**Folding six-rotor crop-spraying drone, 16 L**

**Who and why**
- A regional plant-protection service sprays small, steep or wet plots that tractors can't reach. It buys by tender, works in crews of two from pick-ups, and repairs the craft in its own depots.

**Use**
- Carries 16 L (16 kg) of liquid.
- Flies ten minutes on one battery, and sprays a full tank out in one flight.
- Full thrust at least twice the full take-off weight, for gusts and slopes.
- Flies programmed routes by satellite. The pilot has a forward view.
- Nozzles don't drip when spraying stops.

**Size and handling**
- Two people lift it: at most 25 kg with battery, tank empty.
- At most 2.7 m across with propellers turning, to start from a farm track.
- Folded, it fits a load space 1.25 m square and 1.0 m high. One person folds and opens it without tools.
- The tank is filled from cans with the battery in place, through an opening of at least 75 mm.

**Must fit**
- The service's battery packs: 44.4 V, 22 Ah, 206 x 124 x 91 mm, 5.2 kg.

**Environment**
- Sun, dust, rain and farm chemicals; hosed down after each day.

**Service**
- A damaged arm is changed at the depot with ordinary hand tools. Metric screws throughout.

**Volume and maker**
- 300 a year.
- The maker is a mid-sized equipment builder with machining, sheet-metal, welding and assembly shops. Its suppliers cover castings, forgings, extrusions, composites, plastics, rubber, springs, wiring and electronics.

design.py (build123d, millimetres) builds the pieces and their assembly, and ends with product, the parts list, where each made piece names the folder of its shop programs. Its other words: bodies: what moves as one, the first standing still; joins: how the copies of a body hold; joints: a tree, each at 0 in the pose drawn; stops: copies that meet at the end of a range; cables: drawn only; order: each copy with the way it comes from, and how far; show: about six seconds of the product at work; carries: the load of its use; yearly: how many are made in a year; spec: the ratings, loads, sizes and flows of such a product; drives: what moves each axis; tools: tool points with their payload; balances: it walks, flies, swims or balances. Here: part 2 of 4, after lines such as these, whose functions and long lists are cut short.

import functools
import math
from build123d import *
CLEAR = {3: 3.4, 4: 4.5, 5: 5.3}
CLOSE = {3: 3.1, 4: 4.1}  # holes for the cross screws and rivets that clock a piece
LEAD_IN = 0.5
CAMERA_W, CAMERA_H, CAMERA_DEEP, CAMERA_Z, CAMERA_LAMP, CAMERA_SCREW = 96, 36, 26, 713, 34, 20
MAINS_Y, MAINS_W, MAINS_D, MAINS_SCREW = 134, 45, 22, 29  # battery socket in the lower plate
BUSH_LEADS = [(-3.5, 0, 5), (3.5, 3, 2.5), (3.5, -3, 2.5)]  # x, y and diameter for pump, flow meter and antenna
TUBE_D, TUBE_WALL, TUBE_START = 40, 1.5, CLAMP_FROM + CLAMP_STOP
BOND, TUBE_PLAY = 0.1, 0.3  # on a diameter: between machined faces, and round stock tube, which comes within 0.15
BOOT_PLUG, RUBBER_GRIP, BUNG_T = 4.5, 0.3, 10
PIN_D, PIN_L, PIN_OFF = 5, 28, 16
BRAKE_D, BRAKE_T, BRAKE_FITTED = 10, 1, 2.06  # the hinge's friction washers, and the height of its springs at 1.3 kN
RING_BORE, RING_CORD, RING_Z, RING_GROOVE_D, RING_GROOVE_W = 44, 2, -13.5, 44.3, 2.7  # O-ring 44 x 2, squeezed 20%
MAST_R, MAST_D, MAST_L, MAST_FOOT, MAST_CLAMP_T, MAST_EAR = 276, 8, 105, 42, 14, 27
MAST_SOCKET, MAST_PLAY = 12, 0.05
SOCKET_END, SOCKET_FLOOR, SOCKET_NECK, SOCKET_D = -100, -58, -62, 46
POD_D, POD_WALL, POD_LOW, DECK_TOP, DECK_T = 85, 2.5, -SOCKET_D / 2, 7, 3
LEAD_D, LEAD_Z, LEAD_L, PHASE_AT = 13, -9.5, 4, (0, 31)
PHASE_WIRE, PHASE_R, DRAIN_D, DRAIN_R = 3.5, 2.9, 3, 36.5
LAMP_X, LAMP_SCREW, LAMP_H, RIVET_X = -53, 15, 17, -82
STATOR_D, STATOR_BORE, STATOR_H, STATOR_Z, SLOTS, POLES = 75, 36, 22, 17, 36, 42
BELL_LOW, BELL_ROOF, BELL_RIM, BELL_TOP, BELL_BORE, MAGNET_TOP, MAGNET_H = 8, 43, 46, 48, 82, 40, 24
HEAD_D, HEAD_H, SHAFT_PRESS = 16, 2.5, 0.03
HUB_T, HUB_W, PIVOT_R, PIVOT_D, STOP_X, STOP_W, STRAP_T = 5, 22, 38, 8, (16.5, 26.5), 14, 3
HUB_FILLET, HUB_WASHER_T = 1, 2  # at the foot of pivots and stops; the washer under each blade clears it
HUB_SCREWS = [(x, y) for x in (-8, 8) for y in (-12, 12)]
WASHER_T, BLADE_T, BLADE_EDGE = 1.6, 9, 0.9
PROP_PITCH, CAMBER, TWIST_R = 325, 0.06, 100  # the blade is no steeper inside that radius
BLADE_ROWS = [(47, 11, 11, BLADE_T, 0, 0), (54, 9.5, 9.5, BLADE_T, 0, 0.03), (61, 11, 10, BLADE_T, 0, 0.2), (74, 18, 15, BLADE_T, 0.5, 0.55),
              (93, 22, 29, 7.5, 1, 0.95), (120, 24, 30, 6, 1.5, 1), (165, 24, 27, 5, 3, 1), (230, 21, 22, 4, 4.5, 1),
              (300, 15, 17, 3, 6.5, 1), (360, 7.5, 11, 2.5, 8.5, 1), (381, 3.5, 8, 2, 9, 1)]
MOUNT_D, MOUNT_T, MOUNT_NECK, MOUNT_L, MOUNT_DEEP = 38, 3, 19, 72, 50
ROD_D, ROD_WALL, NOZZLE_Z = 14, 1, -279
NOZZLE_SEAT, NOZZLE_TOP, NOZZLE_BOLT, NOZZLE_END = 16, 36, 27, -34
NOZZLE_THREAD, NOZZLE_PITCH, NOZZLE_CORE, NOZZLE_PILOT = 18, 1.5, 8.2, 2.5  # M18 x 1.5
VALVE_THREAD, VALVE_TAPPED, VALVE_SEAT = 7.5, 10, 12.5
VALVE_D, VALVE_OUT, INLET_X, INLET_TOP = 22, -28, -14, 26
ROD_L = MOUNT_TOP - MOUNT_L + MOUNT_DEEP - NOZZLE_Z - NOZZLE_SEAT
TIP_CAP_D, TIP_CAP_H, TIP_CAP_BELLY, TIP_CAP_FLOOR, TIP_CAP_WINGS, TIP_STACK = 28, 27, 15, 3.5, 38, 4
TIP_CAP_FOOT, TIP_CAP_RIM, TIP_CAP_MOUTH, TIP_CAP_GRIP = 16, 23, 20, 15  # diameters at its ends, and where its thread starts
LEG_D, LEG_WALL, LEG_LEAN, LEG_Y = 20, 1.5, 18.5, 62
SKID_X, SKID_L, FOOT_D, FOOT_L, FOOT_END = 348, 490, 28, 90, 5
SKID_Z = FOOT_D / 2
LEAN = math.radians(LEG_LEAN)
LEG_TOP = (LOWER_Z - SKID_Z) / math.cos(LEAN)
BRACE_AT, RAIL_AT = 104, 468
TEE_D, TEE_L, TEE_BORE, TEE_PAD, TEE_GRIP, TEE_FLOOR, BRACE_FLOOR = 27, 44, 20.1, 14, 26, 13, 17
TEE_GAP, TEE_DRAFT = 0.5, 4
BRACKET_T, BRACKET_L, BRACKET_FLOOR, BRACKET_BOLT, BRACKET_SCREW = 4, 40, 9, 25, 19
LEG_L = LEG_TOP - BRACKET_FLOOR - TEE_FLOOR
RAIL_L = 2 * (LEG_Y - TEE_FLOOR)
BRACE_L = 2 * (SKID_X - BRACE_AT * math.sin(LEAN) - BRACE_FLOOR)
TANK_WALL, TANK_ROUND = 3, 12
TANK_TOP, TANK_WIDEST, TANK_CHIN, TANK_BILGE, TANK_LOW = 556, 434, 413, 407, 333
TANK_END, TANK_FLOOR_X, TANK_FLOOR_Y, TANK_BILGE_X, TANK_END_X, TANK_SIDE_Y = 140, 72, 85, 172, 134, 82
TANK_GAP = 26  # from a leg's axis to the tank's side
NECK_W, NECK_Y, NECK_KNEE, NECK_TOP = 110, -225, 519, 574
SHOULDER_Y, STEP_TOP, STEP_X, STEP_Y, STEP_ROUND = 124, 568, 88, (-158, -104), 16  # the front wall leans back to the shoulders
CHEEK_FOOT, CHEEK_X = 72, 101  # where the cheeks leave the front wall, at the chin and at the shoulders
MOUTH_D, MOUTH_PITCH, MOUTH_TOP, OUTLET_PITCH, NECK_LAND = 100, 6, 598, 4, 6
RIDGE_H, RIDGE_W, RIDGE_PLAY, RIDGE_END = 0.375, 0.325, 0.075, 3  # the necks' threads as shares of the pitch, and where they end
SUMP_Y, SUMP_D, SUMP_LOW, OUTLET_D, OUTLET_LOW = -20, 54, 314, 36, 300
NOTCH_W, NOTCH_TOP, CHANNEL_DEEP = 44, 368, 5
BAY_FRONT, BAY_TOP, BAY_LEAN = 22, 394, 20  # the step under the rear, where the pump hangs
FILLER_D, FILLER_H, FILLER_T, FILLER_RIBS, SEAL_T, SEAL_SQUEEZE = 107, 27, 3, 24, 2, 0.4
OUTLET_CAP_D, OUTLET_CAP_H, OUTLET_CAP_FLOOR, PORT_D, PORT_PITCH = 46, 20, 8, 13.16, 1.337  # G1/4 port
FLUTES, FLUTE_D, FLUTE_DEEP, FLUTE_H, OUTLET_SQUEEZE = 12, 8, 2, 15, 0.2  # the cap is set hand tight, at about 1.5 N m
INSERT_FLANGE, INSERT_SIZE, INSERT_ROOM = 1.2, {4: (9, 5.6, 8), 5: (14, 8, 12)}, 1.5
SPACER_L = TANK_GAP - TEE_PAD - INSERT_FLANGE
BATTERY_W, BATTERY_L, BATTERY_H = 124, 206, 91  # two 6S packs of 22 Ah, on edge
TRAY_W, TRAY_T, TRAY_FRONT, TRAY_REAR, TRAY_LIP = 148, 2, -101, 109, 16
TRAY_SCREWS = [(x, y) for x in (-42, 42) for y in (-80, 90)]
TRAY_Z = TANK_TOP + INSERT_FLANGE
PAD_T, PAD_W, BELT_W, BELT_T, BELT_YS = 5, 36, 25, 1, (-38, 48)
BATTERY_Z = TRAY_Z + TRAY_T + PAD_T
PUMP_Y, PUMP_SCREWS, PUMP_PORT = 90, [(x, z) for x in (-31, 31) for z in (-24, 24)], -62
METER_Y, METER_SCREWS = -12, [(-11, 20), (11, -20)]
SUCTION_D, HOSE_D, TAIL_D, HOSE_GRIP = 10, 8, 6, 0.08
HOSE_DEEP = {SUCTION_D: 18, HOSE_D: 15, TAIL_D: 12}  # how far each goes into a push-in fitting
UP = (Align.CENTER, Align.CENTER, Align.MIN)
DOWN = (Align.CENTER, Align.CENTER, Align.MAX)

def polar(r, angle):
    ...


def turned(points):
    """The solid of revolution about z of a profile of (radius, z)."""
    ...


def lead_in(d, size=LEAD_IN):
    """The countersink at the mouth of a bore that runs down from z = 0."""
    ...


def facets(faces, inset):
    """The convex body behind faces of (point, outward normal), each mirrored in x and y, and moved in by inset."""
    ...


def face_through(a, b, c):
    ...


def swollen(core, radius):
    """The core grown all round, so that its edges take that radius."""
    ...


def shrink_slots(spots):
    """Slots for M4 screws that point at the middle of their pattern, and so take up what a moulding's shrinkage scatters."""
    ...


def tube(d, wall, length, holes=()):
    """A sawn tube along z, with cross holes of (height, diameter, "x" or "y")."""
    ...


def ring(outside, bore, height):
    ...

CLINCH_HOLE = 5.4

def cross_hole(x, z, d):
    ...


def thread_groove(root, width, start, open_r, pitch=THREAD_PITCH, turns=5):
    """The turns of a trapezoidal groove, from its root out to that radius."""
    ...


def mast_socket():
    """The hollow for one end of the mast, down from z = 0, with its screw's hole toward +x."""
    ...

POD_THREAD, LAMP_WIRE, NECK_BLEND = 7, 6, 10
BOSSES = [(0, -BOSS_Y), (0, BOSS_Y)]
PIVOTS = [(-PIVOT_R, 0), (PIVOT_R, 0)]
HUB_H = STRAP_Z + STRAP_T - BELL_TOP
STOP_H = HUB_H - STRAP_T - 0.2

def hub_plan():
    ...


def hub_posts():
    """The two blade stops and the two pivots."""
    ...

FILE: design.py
def make_propeller_hub():
    with BuildPart() as p:
        extrude(hub_plan(), amount=HUB_T)
        extrude(hub_posts(), amount=HUB_H)
        seat = p.faces().filter_by(Plane.XY).sort_by(Axis.Z)[1]
        fillet(seat.inner_wires().edges(), HUB_FILLET)
        chamfer(p.edges().filter_by(GeomType.CIRCLE).group_by(Axis.Z)[-1], LEAD_IN)
        with Locations((0, 0, STOP_H)):
            Box(2 * STOP_X[1] + 2, HUB_W, HUB_H, align=UP, mode=Mode.SUBTRACT)
        with BuildSketch():
            Circle(HEAD_D / 2)
            with Locations(*HUB_SCREWS):
                Circle(CLEAR[3] / 2)
            with Locations(*PIVOTS):
                Circle(2)
        extrude(amount=HUB_H, mode=Mode.SUBTRACT)
    return p.part


def make_hub_strap():
    with BuildPart() as p:
        with BuildSketch():
            SlotCenterToCenter(2 * PIVOT_R, HUB_W - 2)
            with Locations(*PIVOTS):
                Circle(PIVOT_D / 2, mode=Mode.SUBTRACT)
        extrude(amount=STRAP_T)
    return p.part


def faired(rows):
    """The rows with their corners cut, so that the edges run in fair curves."""
    between = [[a + (b - a) * share for a, b in zip(*pair)] for pair in zip(rows, rows[1:]) for share in (0.25, 0.75)]
    return [rows[0], *between[1:-1], rows[-1]]


def blade_chord(row, hand):
    """A station's leading and trailing edge, about the pivot."""
    r, lead, trail, _, rise, share = row
    slope = share * PROP_PITCH / (2 * math.pi * max(r, TWIST_R))
    return Vector(r - PIVOT_R, hand * lead, rise + lead * slope), Vector(r - PIVOT_R, -hand * trail, rise - trail * slope)


def blade_section(row, hand):
    """A cambered aerofoil with a small land at each edge; at the root it is a plain bar."""
    thick, share = row[3], row[5]
    nose, tail = blade_chord(row, hand)
    shares = (0, 0.04, 0.12, 0.3, 0.5, 0.75, 1)
    full = (0, 0.45, 0.78, 1, 0.86, 0.47, 0)
    land, arch = thick + (BLADE_EDGE - thick) * share, 4 * share * CAMBER * (nose - tail).length
    skins = [[nose + (tail - nose) * s + Vector(0, 0, side * (land + (thick - land) * f) / 2 + arch * s * (1 - s))
              for s, f in zip(shares, full)] for side in (1, -1)]
    curves = [Edge.make_spline(skin, parameters=[s ** 0.75 for s in shares]) for skin in skins]
    return Wire([curves[0], Edge.make_line(skins[0][-1], skins[1][-1]), curves[1], Edge.make_line(skins[1][0], skins[0][0])])


def blade(hand):
    """Paired within 0.1 g, and balanced on the hub."""
    neck = BLADE_ROWS[0][0] - PIVOT_R
    with BuildPart() as p:
        add(Solid.make_loft([blade_section(row, hand) for row in faired(BLADE_ROWS)]))
        with BuildSketch():
            Circle(HUB_W / 2)
            split(bisect_by=Plane.YZ, keep=Keep.BOTTOM)
            Rectangle(neck, HUB_W, align=(Align.MIN, Align.CENTER))
            Circle(PIVOT_D / 2 + 0.05, mode=Mode.SUBTRACT)
        extrude(amount=BLADE_T / 2, both=True)
    return p.part


def make_anticlockwise_blade():
    return blade(1)


def make_clockwise_blade():
    return blade(-1)


# ================================================================ drop nozzles
MOUNT_OUTSIDE = [(MOUNT_NECK / 2 - 1, -MOUNT_L), (MOUNT_NECK / 2, 1 - MOUNT_L), (MOUNT_NECK / 2, -MOUNT_T - 1),
                 (MOUNT_NECK / 2 + 1, -MOUNT_T), (MOUNT_D / 2, -MOUNT_T), (MOUNT_D / 2, 0)]
MOUNT_BORE = ROD_D - 2 * ROD_WALL
ROD_HOLES = [(NOZZLE_BOLT - NOZZLE_SEAT, CLEAR[3], "y")]


def make_rod_mount():
    seat, floor = (ROD_D + TUBE_PLAY) / 2, MOUNT_DEEP - MOUNT_L
    with BuildPart() as p:
        add(turned([*MOUNT_OUTSIDE, (MOUNT_BORE / 2, 0), (MOUNT_BORE / 2, floor), (seat, floor), (seat, -MOUNT_L)]))
        with Locations(*BOSSES):
            Cylinder(CLEAR[3] / 2, MOUNT_T, align=DOWN, mode=Mode.SUBTRACT)
    return p.part


def make_drop_rod():
    return tube(ROD_D, ROD_WALL, ROD_L, ROD_HOLES)


VALVE_AXIS = Location((0, 0, 0), (0, -90, 0))


def nozzle_cores():
    """The hollows that open upward, downward and toward the valve."""
    seat = -VALVE_OUT - VALVE_SEAT
    socket = turned([(0, 6), (4, 6), (4.2, NOZZLE_SEAT), (ROD_D / 2 + 0.03, NOZZLE_SEAT), (ROD_D / 2 + 0.22, NOZZLE_TOP), (0, NOZZLE_TOP)])
    inlet = Pos(INLET_X, 0) * turned([(0, 6), (1.15, 6), (1.35, INLET_TOP), (0, INLET_TOP)])
    outlet = turned([(0, 3), (3.8, 3), (4.1, -16), (5.5, -20), (5.7, NOZZLE_END), (0, NOZZLE_END)])
    chamber = VALVE_AXIS * turned([(0, 2), (1.6, 2), (1.75, seat), (3.4, seat), (3.6, 6.8), (5, 7.4), (NOZZLE_CORE - 0.1, 9.8),
                                   (NOZZLE_CORE + 0.06, -VALVE_OUT), (0, -VALVE_OUT)])
    return socket, inlet, outlet, chamber


def nozzle_moulding():
    """Liquid enters the ring chamber, lifts the valve's diaphragm off the middle seat, and runs down to the tip."""
    r, pilot = NOZZLE_THREAD / 2, NOZZLE_CORE - 0.2
    with BuildPart(mode=Mode.PRIVATE) as p:
        add(turned([(0, NOZZLE_END), (pilot, NOZZLE_END), (pilot, NOZZLE_END + NOZZLE_PILOT - 1), (r, NOZZLE_END + NOZZLE_PILOT),
                    (r, -18), (7, -14), (7, 11), (MOUNT_NECK / 2, NOZZLE_SEAT - 2),
                    (MOUNT_NECK / 2, NOZZLE_TOP), (0, NOZZLE_TOP)]))
        add(VALVE_AXIS * turned([(0, 0), (5, 0), (5, 6), (VALVE_D / 2, 7.5), (VALVE_D / 2, -VALVE_OUT), (0, -VALVE_OUT)]))
        with Locations((INLET_X, 0)):  # barbed spigot for 6 x 4 hose
            add(turned([(0, 6), (2.3, 6), (2.3, INLET_TOP - 2.9), (2.55, INLET_TOP - 2.7), (2.05, INLET_TOP), (0, INLET_TOP)]))
        add(list(nozzle_cores()), mode=Mode.SUBTRACT)
        add(cross_hole(0, NOZZLE_BOLT, CLEAR[3]), mode=Mode.SUBTRACT)
    return p.part


def make_nozzle_body():
    with BuildPart() as p:
        add(nozzle_moulding())
        with Locations(VALVE_AXIS * Pos(0, 0, -VALVE_OUT)):
            Cylinder(NOZZLE_THREAD / 2, VALVE_TAPPED, align=DOWN, mode=Mode.SUBTRACT)
    return p.part


TIP_CAP_WING_T = 3.2
TIP_CAP_INSIDE = [(5.1, 0), (5.1, TIP_CAP_FLOOR), (NOZZLE_CORE + 0.03, TIP_CAP_FLOOR), (NOZZLE_CORE + 0.17, TIP_CAP_GRIP),
                  (TIP_CAP_MOUTH / 2 - 0.2, TIP_CAP_GRIP + 1), (TIP_CAP_MOUTH / 2, TIP_CAP_H)]
TIP_CAP_TAPPED = TIP_CAP_FLOOR + 2 * NOZZLE_PITCH


def bulb(foot, belly, rim, low, high):
    """Half of an outline that swells from the foot to the cap's belly, where the mould parts, and closes again to the rim."""
    with BuildSketch(mode=Mode.PRIVATE) as s:
        with BuildLine():
            Polyline((rim / 2, high), (0, high), (0, low), (foot / 2, low))
            for end, way in (((foot / 2, low), -1), ((rim / 2, high), 1)):
                TangentArc((belly / 2, TIP_CAP_BELLY), end, tangent=(-0.03, way))
        make_face()
    return s.sketch


def tip_cap_moulding():
    """A bulb with two finger wings."""
    with BuildPart(mode=Mode.PRIVATE) as p:
        revolve(Plane.XZ * bulb(TIP_CAP_FOOT, TIP_CAP_D, TIP_CAP_RIM, 0, TIP_CAP_H), Axis.Z)
        for z, less in ((-12, 12), (-7, 3.5), (-2, 0.2), (0, 0), (2, 0.2), (7, 3.5), (11, 12)):
            with BuildSketch(Plane.XY.offset(TIP_CAP_BELLY + z)):
                RectangleRounded(TIP_CAP_WING_T - 0.06 * abs(z), TIP_CAP_WINGS - less, 0.8)
        loft(ruled=True)
        add(turned([(0, 0), *TIP_CAP_INSIDE, (0, TIP_CAP_H)]), mode=Mode.SUBTRACT)
    return p.part


def make_nozzle_cap():
    with BuildPart() as p:
        add(tip_cap_moulding())
        with Locations((0, 0, TIP_CAP_TAPPED)):
            Cylinder(NOZZLE_THREAD / 2, TIP_CAP_H, align=UP, mode=Mode.SUBTRACT)
    return p.part


# ================================================================ landing gear
LEG_HOLES = [(at - TEE_FLOOR, CLEAR[5], way)
             for at, way in ((TEE_FLOOR + TEE_GRIP / 2, "x"), (BRACE_AT, "y"), (RAIL_AT, "x"), (LEG_TOP - BRACKET_BOLT, "x"))]
RAIL_HOLES = [(z, CLEAR[5], "x") for z in (TEE_GRIP / 2, RAIL_L - TEE_GRIP / 2)]
BRACE_HOLES = [(z, CLEAR[5], "y") for z in (TEE_GRIP / 2, BRACE_L - TEE_GRIP / 2)]
SKID_HOLES = [(SKID_L / 2 + y, CLEAR[5], "x") for y in (-LEG_Y, LEG_Y)]


def make_leg():
    return tube(LEG_D, LEG_WALL, LEG_L, LEG_HOLES)


def make_leg_rail():
    return tube(LEG_D, LEG_WALL, RAIL_L, RAIL_HOLES)


def make_cross_brace():
    return tube(LEG_D, LEG_WALL, BRACE_L, BRACE_HOLES)


def make_skid():
    return tube(LEG_D, LEG_WALL, SKID_L, SKID_HOLES)


SQUARE_TEE, BRACE_TEE = (90, TEE_FLOOR), (LEG_LEAN - 90, BRACE_FLOOR)  # the branch's angle from the run, and where its tube ends


def tee_bolts(angle, floor):
    return [Location(), Rot(0, angle, 0) * Pos(0, 0, floor + TEE_GRIP / 2)]


def tee_outside(angle, floor, side):
    """Half of a tee clamp, on that side of y = 0; the run lies along z and the bolts along y."""
    draft = side * math.tan(math.radians(TEE_DRAFT))
    with BuildPart(mode=Mode.PRIVATE) as p:
        for turn, d, length in ((0, TEE_D, TEE_L / 2), (180, TEE_D, TEE_L / 2), (angle, TEE_D - 1, floor + TEE_GRIP)):
            with BuildPart(mode=Mode.PRIVATE) as limb:
                Cylinder(d / 2, length + 1, align=UP)
                split(bisect_by=Plane((0, 0, length), z_dir=(0, draft, 1)), keep=Keep.BOTTOM)
            add(Rot(0, turn, 0) * limb.part)
        with Locations(*[bolt * Rot(-90 * side, 0, 0) for bolt in tee_bolts(angle, floor)]):
            Cone(7, 6, TEE_PAD, align=UP)
        split(bisect_by=Plane((0, side * TEE_GAP / 2, 0), z_dir=(0, side, 0)))
    return p.part


def tee_shell(angle, floor, side):
    """The bolts pass through the tubes, and draw two shells onto them."""
    with BuildPart() as p:
        add(tee_outside(angle, floor, side))
        Cylinder(TEE_BORE / 2, 2 * TEE_L, mode=Mode.SUBTRACT)
        with Locations(Rot(0, angle, 0) * Pos(0, 0, 2)):
            Cylinder(TEE_BORE / 2, 2 * TEE_L, align=UP, mode=Mode.SUBTRACT)
        with Locations(*tee_bolts(angle, floor)):
            add(cross_hole(0, 0, CLEAR[5]), mode=Mode.SUBTRACT)
    return p.part


def make_tee_shell():
    return tee_shell(*SQUARE_TEE, 1)


def make_left_brace_shell():
    return tee_shell(*BRACE_TEE, 1)


def make_right_brace_shell():
    return tee_shell(*BRACE_TEE, -1)


LEG_SLANT = Rot(0, -LEG_LEAN, 0)
BRACKET_D, BRACKET_VENT, BRACKET_BORE = 26, 17.6, LEG_D + TUBE_PLAY


def bracket_outside():
    """A flange under the lower plate, and a socket that leans with the leg."""
    with BuildPart(mode=Mode.PRIVATE) as p:
        for depth, less in ((0, 0), (BRACKET_T, 0.3)):
            with BuildSketch(Plane((depth * math.tan(LEAN), 0, -depth))):
                RectangleRounded(31 - less, 2 * BRACKET_SCREW + 14 - less, 13)
        loft(ruled=True)
        add(LEG_SLANT * turned([(0, 6), (BRACKET_D / 2 + 0.55, 6), (BRACKET_D / 2 - 0.27, -BRACKET_L), (0, -BRACKET_L)]))
        split(bisect_by=Plane.XY, keep=Keep.BOTTOM)
    return p.part


def bracket_moulding():
    with BuildPart(mode=Mode.PRIVATE) as p:
        add(bracket_outside())
        add(LEG_SLANT * turned([(0, 6), (BRACKET_VENT / 2, 6), (BRACKET_VENT / 2 + 0.3, -BRACKET_FLOOR),
                                (TEE_BORE / 2 - 0.45, -BRACKET_FLOOR), (TEE_BORE / 2 - 0.15, -BRACKET_L), (0, -BRACKET_L)]),
            mode=Mode.SUBTRACT)
    return p.part


def make_leg_bracket():
    with BuildPart() as p:
        add(bracket_moulding())
        add(LEG_SLANT * turned([(0, 0.3 * BRACKET_BORE - BRACKET_FLOOR), (BRACKET_BORE / 2, -BRACKET_FLOOR), (BRACKET_BORE / 2, -BRACKET_L),
                                (0, -BRACKET_L)]), mode=Mode.SUBTRACT)
        add(LEG_SLANT * Rot(0, 0, 90) * cross_hole(0, -BRACKET_BOLT, CLEAR[5]), mode=Mode.SUBTRACT)
        with GridLocations(0, 2 * BRACKET_SCREW, 1, 2):
            Cylinder(CLEAR[4] / 2, BRACKET_T, align=DOWN, mode=Mode.SUBTRACT)
    return p.part


FOOT_BORE = LEG_D - 0.4


def make_foot():
    with BuildPart() as p:
        Cylinder(FOOT_D / 2, FOOT_L, align=UP)
        fillet(p.edges().filter_by(GeomType.CIRCLE).sort_by(Axis.Z)[0], 3)
        Cone(9, 8, 1.5, align=UP, mode=Mode.SUBTRACT)
        with Locations((0, 0, FOOT_END)):
            Cylinder(FOOT_BORE / 2, FOOT_L, align=UP, mode=Mode.SUBTRACT)
    return p.part


# ================================================================ tank, drawn where it hangs
SIDES = [Location(), Rot(0, 0, 180)]
LEGS = [side * Pos(SKID_X, y, SKID_Z) * LEG_SLANT for side in SIDES for y in (-LEG_Y, LEG_Y)]
TANK_X = SKID_X - (TANK_WIDEST - SKID_Z) * math.tan(LEAN) - TANK_GAP / math.cos(LEAN)
BILGE = face_through((TANK_BILGE_X, 0, TANK_BILGE), (TANK_FLOOR_X, 0, TANK_LOW), (TANK_FLOOR_X, 1, TANK_LOW))
CHIN = face_through((0, TANK_END, TANK_CHIN), (1, TANK_FLOOR_Y, TANK_LOW), (0, TANK_FLOOR_Y, TANK_LOW))
TANK_FACES = [((0, 0, TANK_TOP), (0, 0, 1)), ((0, 0, TANK_LOW), (0, 0, -1)), ((0, TANK_END, 0), (0, 1, 0)), BILGE,
              ((TANK_X, 0, TANK_WIDEST), (math.cos(LEAN), 0, math.sin(LEAN))),
              face_through((TANK_X, 0, TANK_WIDEST), (TANK_BILGE_X, 0, TANK_BILGE), (TANK_BILGE_X, 1, TANK_BILGE)),
              face_through((TANK_END_X, TANK_END, 0), (TANK_END_X, TANK_END, 1), (TANK_X, TANK_SIDE_Y, 0)),
              face_through((TANK_END_X - 4, TANK_END, TANK_CHIN - 4), (TANK_BILGE_X, TANK_SIDE_Y + 6, TANK_BILGE),
                           (TANK_FLOOR_X - 12, TANK_FLOOR_Y, TANK_LOW))]
CHIN_PLANE = Plane((0, -TANK_END, TANK_CHIN), x_dir=(1, 0, 0), z_dir=(0, -CHIN[1][1], CHIN[1][2]))
METER_SEAT = Plane((TANK_FLOOR_X, METER_Y, TANK_LOW), x_dir=(TANK_BILGE_X - TANK_FLOOR_X, 0, TANK_BILGE - TANK_LOW),
                   z_dir=BILGE[1]).location * Pos(24, 0, 0)
PUMP_SEAT = Plane((0, PUMP_Y, BAY_TOP), x_dir=(1, 0, 0), z_dir=(0, 0, -1)).location
BAY_WALL = Plane((0, BAY_FRONT, TANK_LOW), z_dir=(0, *polar(1, -BAY_LEAN)))
NECK_SLOPE = Plane((0, -TANK_END, TANK_CHIN + 2), z_dir=(0, TANK_CHIN - NECK_KNEE, NECK_Y - NECK_W / 2 + TANK_END))
FRONT_WALL = Plane((0, -TANK_END, TANK_CHIN), z_dir=(0, TANK_CHIN - TANK_TOP, TANK_END - SHOULDER_Y))
# each insert's place, with z out of the wall
SIDE_INSERTS = [leg * Pos(-TANK_GAP, 0, RAIL_AT) * Rot(0, 90, 0) for leg in LEGS]
TRAY_INSERTS = [Pos(x, y, TANK_TOP) for x, y in TRAY_SCREWS]
PUMP_INSERTS = [PUMP_SEAT * Pos(x, y) for x, y in PUMP_SCREWS]
METER_INSERTS = [METER_SEAT * Pos(x, y) for x, y in METER_SCREWS]
FRONT_INSERTS = [CHIN_PLANE.location * Pos(x, -down) for x in (-42, 42) for down in (10, 50)]
SMALL_INSERTS = TRAY_INSERTS + PUMP_INSERTS + METER_INSERTS + FRONT_INSERTS
# each neck's mouth, with z outward, and its thread's diameter, pitch and length
TANK_NECKS = [(Pos(0, NECK_Y, MOUTH_TOP), MOUTH_D, MOUTH_PITCH, MOUTH_TOP - NECK_TOP),
              (Pos(0, SUMP_Y, OUTLET_LOW) * Rot(180, 0, 0), OUTLET_D, OUTLET_PITCH, SUMP_LOW - OUTLET_LOW)]


def tank_belly():
    """The faceted body, less the edges' radius; the step for the pump runs right across, so that the mould's halves draw."""
    with BuildPart(mode=Mode.PRIVATE) as bay:
        with Locations((0, 0, BAY_TOP + TANK_ROUND)):
            Box(600, 600, 200, align=DOWN)
        split(bisect_by=BAY_WALL.offset(-TANK_ROUND))
    with BuildPart(mode=Mode.PRIVATE) as p:
        add(facets(TANK_FACES, TANK_ROUND))
        for wall in (FRONT_WALL, CHIN_PLANE):
            split(bisect_by=wall.offset(-TANK_ROUND), keep=Keep.BOTTOM)
        add(bay.part, mode=Mode.SUBTRACT)
    return p.part


def tank_neck():
    """The filler neck, less the edges' radius."""
    with BuildPart(mode=Mode.PRIVATE) as p:
        with BuildSketch(Plane.XY.offset(STEP_TOP - TANK_ROUND)):
            with Locations((0, NECK_Y)):
                Circle(NECK_W / 2 - TANK_ROUND)
                Rectangle(NECK_W - 2 * TANK_ROUND, -NECK_Y - SHOULDER_Y, align=(Align.CENTER, Align.MIN))
        extrude(amount=TANK_CHIN - STEP_TOP + TANK_ROUND)
        split(bisect_by=NECK_SLOPE.offset(-TANK_ROUND), keep=Keep.BOTTOM)
    return p.part


def tank_step():
    """The raised middle between the shoulders, whose cheeks run out in the front wall; less its edges' radius."""
    front, rear = STEP_Y
    foot, shoulder, brow = (CHEEK_FOOT, -TANK_END, TANK_CHIN), (CHEEK_X, -SHOULDER_Y, TANK_TOP), (NECK_W / 2, front, STEP_TOP)
    sides = [face_through(foot, shoulder, brow), ((STEP_X, 0, STEP_TOP), (1, 0, 1)), ((CHEEK_X + 10, 0, 0), (1, 0, 0))]
    faces = [*sides, *[((-x, y, z), (-i, j, k)) for (x, y, z), (i, j, k) in sides], ((0, 0, STEP_TOP), (0, 0, 1)),
             ((0, rear, TANK_TOP), (0, 1, 1)), ((0, rear + 10, 0), (0, 1, 0)), ((0, 0, TANK_CHIN), (0, 0, -1)),
             (NECK_SLOPE.offset(-5).origin, NECK_SLOPE.z_dir)]
    with BuildPart(mode=Mode.PRIVATE) as p:
        Box(600, 600, 1800)
        for point, normal in faces:
            split(bisect_by=Plane(point, z_dir=normal).offset(-STEP_ROUND), keep=Keep.BOTTOM)
    return p.part


def insert_boss(d, cover):
    """The blind pocket that a core pin leaves for an insert, or with a cover the closed boss that the melt forms round the pin."""
    _, across, length = INSERT_SIZE[d]
    with BuildPart(mode=Mode.PRIVATE) as p:
        Cylinder(across / 2 + cover, length + INSERT_ROOM + cover, align=DOWN)
        if cover:
            fillet(p.edges().sort_by(Axis.Z)[0], cover + 0.3)
            add(Pos(0, 0, 1 - cover) * lead_in(across + 2 * cover, 2.2))
    return p.part


@functools.cache
def tank_body(inset):
    """The tank's outside, or with an inset its room."""
    with BuildPart(mode=Mode.PRIVATE) as p:
        for core, radius in ((tank_belly(), TANK_ROUND), (tank_step(), STEP_ROUND), (tank_neck(), TANK_ROUND)):
            add(swollen(core, radius - inset))
        r, low, top = NECK_W / 2 - 0.5 - inset, NECK_KNEE + 15, NECK_TOP + 0.5 - 0.45 * inset
        add(Pos(0, NECK_Y) * turned([(0, low), (r, low), (r, top - 8.5), (r - 7.25, top), (0, top)]))
        r, slant = SUMP_D / 2 - inset, 0.4 * inset
        add(Pos(0, SUMP_Y) * turned([(0, TANK_LOW + 10), (r + 15, TANK_LOW + 10 + slant), (r + 1, TANK_LOW - 4 + slant),
                                     (r, SUMP_LOW + 4 + slant), (r - 4 + 1.5 * slant, SUMP_LOW + inset), (0, SUMP_LOW + inset)]))
        with BuildPart(mode=Mode.PRIVATE) as notch:  # under the front inserts
            with Locations((0, -TANK_FLOOR_Y - 4 + inset, NOTCH_TOP + inset)):
                Box(NOTCH_W + 2 * inset, 60, 60, align=(Align.CENTER, Align.MAX, Align.MAX))
            fillet(notch.edges(), 4 + inset)
        add(notch.part, mode=Mode.SUBTRACT)
        with BuildPart(mode=Mode.PRIVATE) as channels:  # for the battery straps; they stiffen the top
            with Locations(*[(0, y, TANK_TOP - CHANNEL_DEEP - inset) for y in BELT_YS]):
                Box(2 * TANK_X, BELT_W + 30 + 2 * inset, 50, align=UP)
            fillet(channels.edges().filter_by(Axis.X), 15 + inset)
        add(channels.part, mode=Mode.SUBTRACT)
        for place, d, pitch, length in TANK_NECKS:
            r, edge, foot = d / 2 - RIDGE_H * pitch - inset, 1 + inset / 10, -length - inset
            add(place * turned([(0, -inset), (r - edge, -inset), (r, -inset - edge), (r, foot + 0.4 * inset), (r + inset / 2, foot - 0.3),
                                (0, foot - 0.3)]))
            if not inset:
                turns = (length - 2 * RIDGE_END) // pitch
                for turn in thread_groove(d / 2, RIDGE_W * pitch, -RIDGE_END - turns * pitch, r - 0.3, pitch, turns):
                    add(place * turn)
        for d, places in ((5, SIDE_INSERTS), (4, SMALL_INSERTS)):
            with Locations(*places):
                add(insert_boss(d, inset), mode=Mode.SUBTRACT)
    return p.part


def make_tank():
    """Moulded in one with its threaded necks and a blind pocket for each insert: the two mouths are the wall's only openings."""
    with BuildPart() as p:
        add(tank_body(0))
        add(tank_body(TANK_WALL), mode=Mode.SUBTRACT)
        for place, d, *_ in TANK_NECKS:
            with Locations(place):
                Cylinder(d / 2 - NECK_LAND, 2 * TANK_WALL + 2, mode=Mode.SUBTRACT)
    return p.part


def cap_thread(d, pitch, mouth, way):
    """For a cap that has the neck's mouth at that height and opens up (1) or down (-1): its bore's radius, and its groove's
    root radius, root width and the height of one turn."""
    return (d / 2 + (RIDGE_PLAY - RIDGE_H) * pitch, d / 2 + RIDGE_PLAY * pitch, round((RIDGE_W + RIDGE_PLAY) * pitch, 2),
            mouth + way * RIDGE_END)


FILLER_CORE, *FILLER_GROOVE = cap_thread(MOUTH_D, MOUTH_PITCH, SEAL_SQUEEZE - SEAL_T - FILLER_T, -1)
SEAL_SEAT, SEAL_GROOVE = 2 * FILLER_GROOVE[0] + 0.2, 6
VENT_HOLE = 4
FILLER_INSIDE = [(VENT_HOLE / 2 - 0.05, 0), (VENT_HOLE / 2 + 0.05, 0.5 - FILLER_T), (MOUTH_D / 2 - 7, 0.5 - FILLER_T),
                 (MOUTH_D / 2 - 6.5, -FILLER_T), (FILLER_CORE - 0.12, -FILLER_T), (FILLER_CORE + 0.1, 2.5 - FILLER_H),
                 (MOUTH_D / 2 + 1, -FILLER_H)]


def filler_moulding():
    """A valve in its crown lets air in as the tank empties."""
    r = FILLER_D / 2
    with BuildPart(mode=Mode.PRIVATE) as p:
        add(turned([(r - 2.5, 0), (r - 0.6, -2), (r, -FILLER_H), *FILLER_INSIDE[::-1]]))
        with BuildPart(mode=Mode.PRIVATE) as rib:
            for z, x, size in ((-3, r - 1, 1.4), (-FILLER_H, r - 0.6, 1.7)):
                with BuildSketch(Plane.XY.offset(z)):
                    with Locations((x, 0)):
                        Circle(size)
            loft()
        with PolarLocations(0, FILLER_RIBS):
            add(rib.part)
    return p.part


def make_filler_cap():
    root, width, height = FILLER_GROOVE
    with BuildPart() as p:
        add(filler_moulding())
        for turn in thread_groove(root, width, height - 4.75 * MOUTH_PITCH, FILLER_CORE - 0.5, MOUTH_PITCH):
            add(Rot(0, 0, 90) * turn, mode=Mode.SUBTRACT)  # it runs out in the seal's groove
        with Locations((0, 0, -FILLER_T)):
            Cylinder(SEAL_SEAT / 2, SEAL_GROOVE, align=DOWN, mode=Mode.SUBTRACT)
    return p.part


def make_filler_seal():
    return ring(SEAL_SEAT + RUBBER_GRIP, MOUTH_D - 12, SEAL_T)


OUTLET_CAP_OUTSIDE = [(OUTLET_CAP_D / 2 - 0.5, OUTLET_CAP_H), (OUTLET_CAP_D / 2, OUTLET_CAP_H - 0.5), (OUTLET_CAP_D / 2, 3),
                      (OUTLET_CAP_D / 2 - 3, 0)]
OUTLET_RELIEF = 4
FLUTE_AT = [polar((OUTLET_CAP_D + FLUTE_D) / 2 - FLUTE_DEEP, 360 * i / FLUTES) for i in range(FLUTES)]
OUTLET_CORE, *OUTLET_GROOVE = cap_thread(OUTLET_D, OUTLET_PITCH, OUTLET_CAP_FLOOR + SEAL_T - OUTLET_SQUEEZE, 1)


def make_outlet_cap():
    (root, width, height), floor = OUTLET_GROOVE, OUTLET_CAP_FLOOR
    with BuildPart() as p:
        add(turned([*OUTLET_CAP_OUTSIDE, (PORT_D / 2, 0), (PORT_D / 2, floor), (root + 0.1, floor), (root + 0.1, floor + OUTLET_RELIEF),
                    (OUTLET_CORE, floor + OUTLET_RELIEF), (OUTLET_CORE, OUTLET_CAP_H)]))
        for turn in thread_groove(root, width, height - 0.75 * OUTLET_PITCH, OUTLET_CORE - 0.5, OUTLET_PITCH, 3):
            add(Rot(0, 0, 90) * turn, mode=Mode.SUBTRACT)  # it runs out in the relief
        with Locations(*FLUTE_AT):
            Cylinder(FLUTE_D / 2, FLUTE_H, align=UP, mode=Mode.SUBTRACT)
    return p.part


SPACER_D = 14


def make_tank_spacer():
    return ring(SPACER_D, CLEAR[5], SPACER_L)


TRAY_BEND, TRAY_LIP_W = 2, 100
BELT_X = (BATTERY_W + BELT_T) / 2


def tray_cutouts():
    with BuildSketch(mode=Mode.PRIVATE) as s:
        add(shrink_slots(TRAY_SCREWS))
        with Locations(*[(x, y) for x in (-BELT_X, BELT_X) for y in BELT_YS]):
            SlotOverall(BELT_W + 6, 4, rotation=90)
        with Locations((0, (TRAY_FRONT + TRAY_REAR) / 2 + 3)), GridLocations(0, 22, 1, 8):
            SlotOverall(42, 12)
    return s.sketch


def tray_plan(lip):
    """The tray's floor, with a tongue of that length at its front."""
    with BuildSketch(mode=Mode.PRIVATE) as s:
        with Locations((0, TRAY_FRONT + 8)):
            RectangleRounded(TRAY_W, TRAY_REAR - TRAY_FRONT - 8, 10, align=(Align.CENTER, Align.MIN))
            Rectangle(TRAY_LIP_W, lip, align=(Align.CENTER, Align.MAX))
        add(tray_cutouts(), mode=Mode.SUBTRACT)
    return s.sketch


def make_battery_tray():
    """The battery slides in from behind, up to the lip."""
    root, out = TRAY_FRONT + TRAY_BEND + TRAY_T, TRAY_BEND + TRAY_T
    with BuildPart() as p:
        extrude(tray_plan(8 - out), amount=TRAY_T)
        with BuildSketch(Plane.YZ):
            with Locations((root, out)):
                Circle(out)
                Circle(TRAY_BEND, mode=Mode.SUBTRACT)
                Rectangle(out, out, align=(Align.MAX, Align.MAX), mode=Mode.INTERSECT)
            with Locations((TRAY_FRONT, out)):
                Rectangle(TRAY_T, TRAY_LIP - out, align=(Align.MIN, Align.MIN))
        extrude(amount=TRAY_LIP_W / 2, both=True)
    return p.part


PAD_Y = (TRAY_SCREWS[0][1] + TRAY_SCREWS[1][1]) / 2


def make_battery_pad():
    with BuildPart() as p:
        with BuildSketch():
            RectangleRounded(PAD_W, 192, 5)
            with Locations(*[(0, y - PAD_Y) for _, y in TRAY_SCREWS[:2]]):
                Circle(5, mode=Mode.SUBTRACT)
        extrude(amount=PAD_T)
    return p.part


# ================================================================ bought parts
KEY = {3: (2.5, 2), 4: (3, 2.5), 5: (4, 3)}  # hexagon keys of cap screws and of button screws


def screw(d, length, head, key, sunk):
    with BuildPart() as p:
        add(turned([(0, -length), (0.38 * d, -length), (d / 2, 0.12 * d - length), (d / 2, 0), *head, (0, head[-1][1])]))
        with BuildSketch(Plane.XY.offset(head[-1][1])):
            RegularPolygon(key / 2, 6, major_radius=False)
        extrude(amount=-sunk, mode=Mode.SUBTRACT)
    return p.part


def cap_screw(d, length):
    r = {3: 2.75, 4: 3.5}[d]
    return screw(d, length, [(r, 0), (r, 0.9 * d), (0.9 * r, d)], KEY[d][0], 0.55 * d)


def button_screw(d, length):
    r, h = 0.95 * d, 0.55 * d
    return screw(d, length, [(r, 0), (r, 0.15 * h), (0.9 * r, 0.4 * h), (0.42 * r, h)], KEY[d][1], 0.6 * h)


def lock_nut(d):
    flats, nut, high = {3: (5.5, 2.4, 4), 4: (7, 3.2, 5), 5: (8, 4.7, 6.2)}[d]
    with BuildPart() as p:
        with BuildSketch():
            RegularPolygon(flats / 2, 6, major_radius=False)
        extrude(amount=nut)
        with Locations((0, 0, nut)):
            Cone(0.47 * flats, 0.4 * flats, high - nut, align=UP)
        Cylinder(d / 2, high, align=UP, mode=Mode.SUBTRACT)
    return p.part


def clinch_nut():
    return turned([(2, -0.9), (CLINCH_HOLE / 2, -0.9), (CLINCH_HOLE / 2, 0), (3.95, 0), (3.95, 2), (2, 2)])


CANOPY_POST_M = 4  # both threads, major diameter
CANOPY_POST_PITCH = 0.7  # thread pitch
CANOPY_POST_L = 20  # length of the hexagon, the height that it gives
CANOPY_POST_STUD = 8  # stud length
CANOPY_POST_AF = 7  # width across flats
CANOPY_POST_DEPTH = 8  # female thread depth


def make_canopy_post_standoff():
    up, down = (Align.CENTER, Align.CENTER, Align.MIN), (Align.CENTER, Align.CENTER, Align.MAX)
    with BuildPart() as standoff:
        Cylinder(0.59 * CANOPY_POST_AF, CANOPY_POST_L, align=up)
        chamfer(standoff.edges().filter_by(GeomType.CIRCLE), 0.08 * CANOPY_POST_AF)  # turned ends, which cut the hexagon's corners
        with BuildSketch():
            RegularPolygon(CANOPY_POST_AF / 2, 6, major_radius=False, rotation=30)
        extrude(amount=CANOPY_POST_L, mode=Mode.INTERSECT)
        with Locations((0, 0, CANOPY_POST_L)):
            Cylinder(CANOPY_POST_M / 2, CANOPY_POST_DEPTH, align=down, mode=Mode.SUBTRACT)  # female thread, at its major diameter
        Cylinder(CANOPY_POST_M / 2 - 0.65 * CANOPY_POST_PITCH, 1.5 * CANOPY_POST_PITCH, align=down)  # undercut
        with Locations((0, 0, -1.5 * CANOPY_POST_PITCH)):
            Cylinder(CANOPY_POST_M / 2, CANOPY_POST_STUD - 1.5 * CANOPY_POST_PITCH, align=down)  # stud
        chamfer(standoff.edges().group_by(Axis.Z)[0], 0.6 * CANOPY_POST_PITCH)
    return standoff.part


BOARD_POST_M = 3  # thread, major diameter
BOARD_POST_L = 8  # length
BOARD_POST_AF = 5.5  # width across flats
BOARD_POST_DEPTH = 4.0  # thread depth from each end; half of L where it runs right through


def make_board_post_standoff():
    up = (Align.CENTER, Align.CENTER, Align.MIN)
    with BuildPart() as standoff:
        Cylinder(0.59 * BOARD_POST_AF, BOARD_POST_L, align=up)
        chamfer(standoff.edges().filter_by(GeomType.CIRCLE), 0.08 * BOARD_POST_AF)  # turned ends, which cut the hexagon's corners
        with BuildSketch():
            RegularPolygon(BOARD_POST_AF / 2, 6, major_radius=False, rotation=30)
        extrude(amount=BOARD_POST_L, mode=Mode.INTERSECT)
        with Locations((0, 0, 0), (0, 0, BOARD_POST_L - BOARD_POST_DEPTH)):
            Cylinder(BOARD_POST_M / 2, BOARD_POST_DEPTH, align=up, mode=Mode.SUBTRACT)  # threads, at their major diameter
    return standoff.part

def lock_ring():
    with BuildPart() as p:
        Torus((RING_BORE + RING_CORD) / 2, RING_CORD / 2)
    return p.part


def hinge_pin():
    r = PIN_D / 2
    return turned([(0, 0), (r - 0.4, 0), (r, 0.4), (r, PIN_L - 0.4), (r - 0.4, PIN_L), (0, PIN_L)])


def disc_spring(outside, bore, thick, cone):
    """Unloaded, with its outer edge on z = 0."""
    return turned([(outside / 2, 0), (outside / 2, thick), (bore / 2, thick + cone), (bore / 2, cone)])


BRAKE_SPRING, PIVOT_SPRING = (BRAKE_D, 5.2, 0.5, 0.25), (16, 8.2, 0.4, 0.5)  # DIN 2093 A 10, four of them nested, and C 16


def pod_rivet():
    """As set, through the socket's wall and the tube's; its head bears at z = 0."""
    grip = (SOCKET_D - TUBE_D) / 2 + TUBE_WALL
    r = CLOSE[4] / 2
    return turned([(0, 1.5), (2.2, 1.4), (4, 0.6), (4, 0), (r, 0), (r, -grip), (2.9, -grip - 0.3), (2.2, -grip - 3), (0, -grip - 3)])


def stator():
    with BuildPart() as p:
        with BuildSketch():
            Circle(STATOR_D / 2)
            Circle(STATOR_BORE / 2, mode=Mode.SUBTRACT)
            with PolarLocations(STATOR_D / 2 - 5.5, SLOTS, start_angle=180 / SLOTS):
                Rectangle(14, 1.2, mode=Mode.SUBTRACT)
        extrude(amount=STATOR_H)
        with BuildSketch(Plane.XY.offset(-3)):  # the coils' ends
            with PolarLocations(STATOR_D / 2 - 7, SLOTS):
                Rectangle(10, 3.8)
        extrude(amount=STATOR_H + 6)
    return p.part


def magnet_ring():
    with BuildPart() as p:
        with BuildSketch():
            Circle((BELL_BORE - BOND) / 2)
            Circle(STATOR_D / 2 + 2, mode=Mode.SUBTRACT)
            with PolarLocations(STATOR_D / 2 + 1.4, POLES):
                Rectangle(2, 4.5)
        extrude(amount=MAGNET_H)
        chamfer(p.edges().filter_by(GeomType.CIRCLE).sort_by(SortBy.RADIUS)[-2:], 0.5)
    return p.part


def block(width, depth, high, corner=3):
    with BuildPart() as p:
        with BuildSketch():
            RectangleRounded(width, depth, corner)
        extrude(amount=high)
    return p.part


def keyed(wide, long, high, wider=0.0):
    """A plug's body, which two cut corners let in one way only."""
    with BuildPart(mode=Mode.PRIVATE) as p:
        with BuildSketch() as s:
            Rectangle(wide + wider, long + wider)
            chamfer(s.vertices().group_by(Axis.Y)[0], wide / 4)
        extrude(amount=high)
    return p.part


PLUG_GRIP, PLUG_DEEP, PLUG_OUT, ROUND_PLUG_D, ROUND_PLUG_OUT = 0.04, 5, 3, 12, 10
SIGNAL_PLUG, LAMP_PLUG = (4.2, 7), (4.2, 3.8)


def small_plug(size, wider=0.0):
    """The socket's mouth is z = 0."""
    with BuildPart(mode=Mode.PRIVATE) as p:
        add(Pos(0, 0, -PLUG_DEEP) * keyed(*size, PLUG_DEEP + PLUG_OUT, wider))
    return p.part


def round_plug(wider=0.0):
    """Keyed by a flat, and slim enough for the pod's 13 mm holes; the socket's mouth is z = 0."""
    r = (ROUND_PLUG_D + wider) / 2
    with BuildPart(mode=Mode.PRIVATE) as p:
        with Locations((0, 0, -PLUG_DEEP)):
            Cylinder(r, PLUG_DEEP + ROUND_PLUG_OUT, align=UP)
        split(bisect_by=Plane.YZ.offset(r - 1), keep=Keep.BOTTOM)
    return p.part


LOOM_SOCKET = Plane((-27, 0, LEAD_Z - POD_LOW), x_dir=(0, 0, 1), z_dir=(-1, 0, 0)).location
PHASE_SOCKET = Plane((25.5, -8, LEAD_Z - POD_LOW), x_dir=(0, 0, 1), z_dir=(0, 1, 0)).location
LAMP_SOCKET = Pos(-22, -15, 9)


def speed_controller():
    with BuildPart() as p:
        add(Pos(-4, 0) * block(46, 42, 9, 8))
        with Locations((-4, -15, 9), (-4, 15, 9)):
            Cylinder(5, 24, rotation=(0, 90, 0))
        with Locations((20, -13, 3)):  # foot of the phase socket
            Box(12, 10, 6, align=UP)
        with Locations(LOOM_SOCKET, PHASE_SOCKET):
            Cylinder(7.5, 10, align=DOWN)
            add(round_plug(-PLUG_GRIP), mode=Mode.SUBTRACT)
        add(LAMP_SOCKET * small_plug(LAMP_PLUG, -PLUG_GRIP), mode=Mode.SUBTRACT)
    return p.part


CONTROLLER_H, RECEIVER_H = 21, 13
CONTROLLER_PORTS = {name: Pos(x, 20 - 8 * i, CONTROLLER_H) * Rot(0, 0, 90)
                    for x, names in ((12, ("meter", "antenna", "arm 2", "arm 1", "arm 6", "power")),
                                     (-12, ("receiver", "pump", "arm 3", "arm 4", "arm 5"))) for i, name in enumerate(names)}
RECEIVER_PORTS = {name: Pos(x, -19, RECEIVER_H) * Rot(0, 0, 90) for name, x in (("12 V", -8), ("camera", 8))}


def with_ports(case, ports):
    with BuildPart() as p:
        add(case)
        with Locations(*ports.values()):
            add(small_plug(SIGNAL_PLUG, -PLUG_GRIP), mode=Mode.SUBTRACT)
    return p.part


def pod_lamp():
    with BuildPart() as p:
        for z, x, long, wide in ((0, 0, 44, 21), (-LAMP_H, -4, 38, 13)):
            with BuildSketch(Plane((x, 0, z))):
                SlotOverall(long, wide, rotation=90)
        loft()
        fillet(p.faces().sort_by(Axis.Z)[0].edges(), 4)
        with Locations((0, -LAMP_SCREW, -4), (0, LAMP_SCREW, -4)):
            Cylinder(CLEAR[3] / 2, 4, align=UP, mode=Mode.SUBTRACT)
            Cylinder(3.1, LAMP_H, align=DOWN, mode=Mode.SUBTRACT)
        add(ring(LAMP_WIRE - 0.1, 2.9, 3))  # the sleeve round its leads
    return p.part


def camera():
    with BuildPart() as p:
        with BuildSketch():
            SlotOverall(CAMERA_W, CAMERA_H)
        extrude(amount=CAMERA_DEEP)
        fillet(p.faces().sort_by(Axis.Z)[-1].edges(), 4)
        with Locations(*[(x, 0, CAMERA_DEEP) for x in (-CAMERA_LAMP, 0, CAMERA_LAMP)]):
            Cylinder(8.5, 3, align=DOWN, mode=Mode.SUBTRACT)
        with Locations((-CAMERA_SCREW, 0), (CAMERA_SCREW, 0)):
            Cylinder(1.5, 8, align=UP, mode=Mode.SUBTRACT)
    return p.part


def lens():
    return turned([(0, 0), (8.5, 0), (8.5, 2.5), (5, 4), (0, 4.5)])


def antenna():
    with BuildPart() as p:
        Cylinder(31.5, 15, align=UP)
        fillet(p.edges().sort_by(Axis.Z)[-1], 9)
        Cylinder(MAST_CLAMP_T / 2, MAST_SOCKET, align=DOWN)
        with Locations(Plane((0, 0, -MAST_SOCKET), x_dir=(0, 1, 0), z_dir=(0, 0, -1))):
            add(mast_socket(), mode=Mode.SUBTRACT)
    return p.part


def xt_socket(wide, long, foot):
    with BuildPart() as p:
        add(keyed(wide, long, foot))
        add(keyed(wide, long, 1.9 * foot, -1.6))
    return p.part


def xt_plug(wide, long, foot):
    with BuildPart() as p:
        add(Pos(0, 0, foot) * keyed(wide, long, 2 * foot))
        add(keyed(wide, long, 1.9 * foot, -1.6 - PLUG_GRIP), mode=Mode.SUBTRACT)
    return p.part


MAINS_TOP, MAINS_FACE, MAINS_NOSE, MAINS_PLUG_H, LATCH_W = 6, -8, 12, 28, 10


def mains_nose(wider=0.0):
    return Pos(0, 0, MAINS_FACE - MAINS_NOSE) * Rot(0, 0, 90) * keyed(MAINS_D - 5, MAINS_W - 5, MAINS_NOSE, wider)


def latch_bar(points):
    """A bar across the connector's front, from a profile of (distance from the front, height over the mating face)."""
    with BuildPart(mode=Mode.PRIVATE) as p:
        with BuildSketch(Plane((0, -MAINS_D / 2, MAINS_FACE), x_dir=(0, -1, 0), z_dir=(-1, 0, 0))) as profile:
            Polygon(*points, align=None)
        extrude(profile.sketch, amount=LATCH_W / 2, both=True)
    return p.part


def battery_socket():
    """The flange's upper face is z = 0; the nose is keyed, and a ramped catch takes the plug's latch."""
    with BuildPart() as p:
        add(Pos(0, 0, MAINS_FACE) * block(MAINS_W - 0.4, MAINS_D - 0.4, MAINS_TOP - MAINS_FACE, 3.5))
        add(Pos(0, 0, -3) * block(2 * MAINS_SCREW + 9, MAINS_D + 2, 3, 8))
        add([mains_nose(), latch_bar([(-1, 0), (0.3, 0), (1.7, 1.7), (1.7, 2), (-1, 2)])])
        with Locations((-MAINS_SCREW, 0), (MAINS_SCREW, 0)):
            Cylinder(CLEAR[3] / 2, 3, align=DOWN, mode=Mode.SUBTRACT)
    return p.part


def battery_plug():
    with BuildPart() as p:
        add(Pos(0, 0, MAINS_FACE - MAINS_PLUG_H) * block(MAINS_W, MAINS_D, MAINS_PLUG_H))
        add(latch_bar([(-1, -22), (3.4, -22), (3.4, 2.5), (5.5, 3), (5.5, 4.5), (2.2, 4.5), (1, 2.6), (1, 2.05), (1.8, 2.05), (1.8, -18),
                       (-1, -18)]))
        add(mains_nose(-PLUG_GRIP), mode=Mode.SUBTRACT)
    return p.part


PHASE_LEADS = [(*polar(PHASE_R, a), PHASE_WIRE) for a in (90, 210, 330)]


def grommet(hole, length, leads):
    """Rubber, slit to each lead's hole so that it goes on behind the plugs; the hole squeezes it shut. Its flange bears at z = 0."""
    r = (hole + RUBBER_GRIP) / 2
    with BuildPart() as p:
        add(turned([(0, length), (r - 0.4, length), (r, length - 0.4), (r, 0), (r + 1.4, 0), (r + 1.4, -1.2), (0, -1.2)]))
        for x, y, d in leads:
            with Locations((x, y)):
                Cylinder(d / 2, 4 * length, mode=Mode.SUBTRACT)
    return p.part


COUPLER_L = 56


def pump_coupler():
    """Plug and socket, screwed together, on the pump's lead."""
    half = [(BUSH_LEADS[0][2] / 2, COUPLER_L / 2), (4, COUPLER_L / 2), (6.5, 18), (6.5, 7), (8, 6)]
    return turned(half + [(r, -z) for r, z in half[::-1]])


def battery():
    with BuildPart() as p:
        Box(BATTERY_W, BATTERY_L, BATTERY_H, align=UP)
        fillet(p.edges(), 4)
    return p.part


def battery_strap():
    high = BATTERY_Z + BATTERY_H - TRAY_Z
    with BuildPart() as p:
        with BuildSketch(Plane.XZ):
            with Locations((0, high / 2)):
                RectangleRounded(BATTERY_W + 2 * BELT_T, high + 2 * BELT_T, 2.5)
                RectangleRounded(BATTERY_W, high, 1.5, mode=Mode.SUBTRACT)
        extrude(amount=BELT_W / 2, both=True)
    return p.part


INSERT_GRIP = 0.04


def tank_insert(d):
    """Pressed hot into its pocket, up to the flange; the wall's face is z = 0.
    Its two opposed knurls stand 0.7 over the pocket and melt their way in; they are drawn plain"""
    flange, pocket, length = INSERT_SIZE[d]
    r = (pocket + INSERT_GRIP) / 2
    return turned([(d / 2, -length), (r - 0.3, -length), (r, 1 - length), (r, 0), (flange / 2, 0), (flange / 2, INSERT_FLANGE),
                   (d / 2, INSERT_FLANGE)])


def vent_valve():
    """Its flange bears at z = 0, and its barb under the cap's crown; the bill opens inward only."""
    r, under = VENT_HOLE / 2 + 0.15, 0.5 - FILLER_T
    return turned([(1, 0.8), (r + 1.5, 0.8), (r + 1.5, 0), (r, 0), (r, under), (r + 0.4, under), (1.3, -9), (0.8, -9)])


def strainer():
    """Its rim is the outlet's seal, and stays in the cap's relief when the cap is taken off."""
    r = OUTLET_D / 2 + 0.5
    with BuildPart() as p:
        add(turned([(7, 0), (r, 0), (r, SEAL_T), (11, SEAL_T), (10, 34), (0, 34), (0, 33), (9, 33), (10, SEAL_T), (7, SEAL_T)]))
        with Locations((0, 0, 18)), PolarLocations(10, 6):  # windows for its gauze
            Box(4, 7, 24, mode=Mode.SUBTRACT)
    return p.part


PUMP_AXIS = 27  # over its foot


def pump_rotor(play=0.0):
    """Bell, shaft and eccentric, along z from the middle of the foot."""
    with BuildPart(mode=Mode.PRIVATE) as p:
        with Locations((0, 0, 11)):
            Cylinder(18 + 4 * play, 44 + play / 5)
        with Locations((0, 0, -4)):
            Cylinder(3 + play / 25, 96 + play / 5)
        with Locations((0 if play else 1.5, 0, -40)):
            Cylinder(8 + 8 * play, 10 + 2 * play)
    return p.part


def pump_case():
    with BuildPart() as p:
        with Locations((0, 0, -24)):
            Cylinder(24, 68, align=UP)
        fillet(p.edges().sort_by(Axis.Z)[-1], 4)
        add(Pos(0, 0, -79) * block(50, 48, 55, 8))
        with Locations((0, 0, PUMP_PORT)):
            Cylinder(8, 76, rotation=(0, 90, 0))
            Cylinder(3, 76, rotation=(0, 90, 0), mode=Mode.SUBTRACT)
        for place, d in zip(PUMP_PORTS, (SUCTION_D, HOSE_D)):
            with Locations(place):
                Cylinder((d - HOSE_GRIP) / 2, HOSE_DEEP[d], align=DOWN, mode=Mode.SUBTRACT)
        with BuildSketch(Plane.XZ.offset(PUMP_AXIS)):
            RectangleRounded(76, 62, 4)
            add(shrink_slots(PUMP_SCREWS), mode=Mode.SUBTRACT)
        extrude(amount=-3.5)
        add(pump_rotor(0.25), mode=Mode.SUBTRACT)
    return p.part


METER_AXIS, METER_REACH = 14, 30


def flow_meter():
    with BuildPart() as p:
        add(block(34, 52, 3, 5))
        Cylinder(15, 26, align=UP)
        with Locations((0, 0, METER_AXIS)):
            Cylinder(6.5, 2 * METER_REACH, rotation=(90, 0, 0))
            Cylinder((SUCTION_D - HOSE_GRIP) / 2, 2 * METER_REACH, rotation=(90, 0, 0), mode=Mode.SUBTRACT)
        extrude(shrink_slots(METER_SCREWS), amount=3, mode=Mode.SUBTRACT)
    return p.part


def port(origin, way, reach):
    """The mouth of a push-in fitting, with z outward."""
    return Plane(Vector(origin) + Vector(way).normalized() * reach, z_dir=way).location


ELBOW_DROP, ELBOW_REACH, FORK_EYE = 16.5, 24, 12
ELBOW_PORTS = [port((0, 0, -ELBOW_DROP), (1, 0, 0), ELBOW_REACH)]
UNION_PORTS = [port((0, 0, 0), way, ELBOW_REACH) for way in ((-1, 0, 0), (0, 1, 0))]
TEE_PORTS = [port((0, 0, 0), way, 24) for way in ((0, 0, 1), (0, 0, -1), (0, 1, 0))]
FORK_PORTS = [port((0, 0, 0), (0, 0, -1), 20), port((0, -7.5, 0), (0, 0, 1), 20), port((0, 7.5, 0), (0, 0, 1), 20)]
REDUCER_PORTS = [port((0, 0, 0), (0, 0, -1), 18), port((0, 0, 0), (0, 0, 1), 15)]
METER_PORTS = [port((0, 0, METER_AXIS), (0, way, 0), METER_REACH) for way in (1, -1)]
PUMP_PORTS = [port((0, 0, PUMP_PORT), (way, 0, 0), 38) for way in (-1, 1)]
NOZZLE_PORT = port((INLET_X, 0, 0), (0, 0, 1), INLET_TOP)


def release_ring(hose):
    r = hose / 2
    return turned([(r + 0.1, 0), (r + 1.2, 0), (r + 1.2, 1.5), (r + 2.8, 1.5), (r + 2.8, 3), (r + 0.1, 3)])


def push_in(ports, hose, reach, middle=(0, 0, 0)):
    with BuildPart() as p:
        with Locations(middle):
            Box(hose + 3, hose + 3, hose + 3)
        with Locations(*ports):
            Cylinder({SUCTION_D: 9, HOSE_D: 7}[hose], reach, align=DOWN)
            Cylinder((hose - HOSE_GRIP) / 2, reach + 1, align=DOWN, mode=Mode.SUBTRACT)
            add(release_ring(hose))
    return p.part


def y_piece():
    """The web between its branches has a mounting hole."""
    with BuildPart() as p:
        add(push_in(FORK_PORTS, HOSE_D, 20))
        with Locations((0, 0, 6)):
            Box(14, 6.8, 14, align=UP)
        with Locations((0, 0, FORK_EYE)):
            Cylinder(2, 14, rotation=(0, 90, 0), mode=Mode.SUBTRACT)
    return p.part


def rail_tie():
    """Round a leg rail and through a Y piece's mounting hole."""
    with BuildPart() as p:
        with BuildSketch(Plane.XZ):
            for grow, mode in ((1, Mode.ADD), (0, Mode.SUBTRACT)):
                Circle(LEG_D / 2 + grow, mode=mode)
                Rectangle(LEG_D / 2 + 14 + grow, LEG_D + 2 * grow, align=(Align.MAX, Align.CENTER), mode=mode)
        extrude(amount=1.8, both=True)
    return p.part


def reducer():
    big, small = (HOSE_D - HOSE_GRIP) / 2, (TAIL_D - HOSE_GRIP) / 2
    with BuildPart() as p:
        add(turned([(big, -18), (7, -18), (7, 0), (6, 2), (6, 15), (small, 15), (small, 2), (big, -2)]))
        add([place * release_ring(d) for place, d in zip(REDUCER_PORTS, (HOSE_D, TAIL_D))])
    return p.part
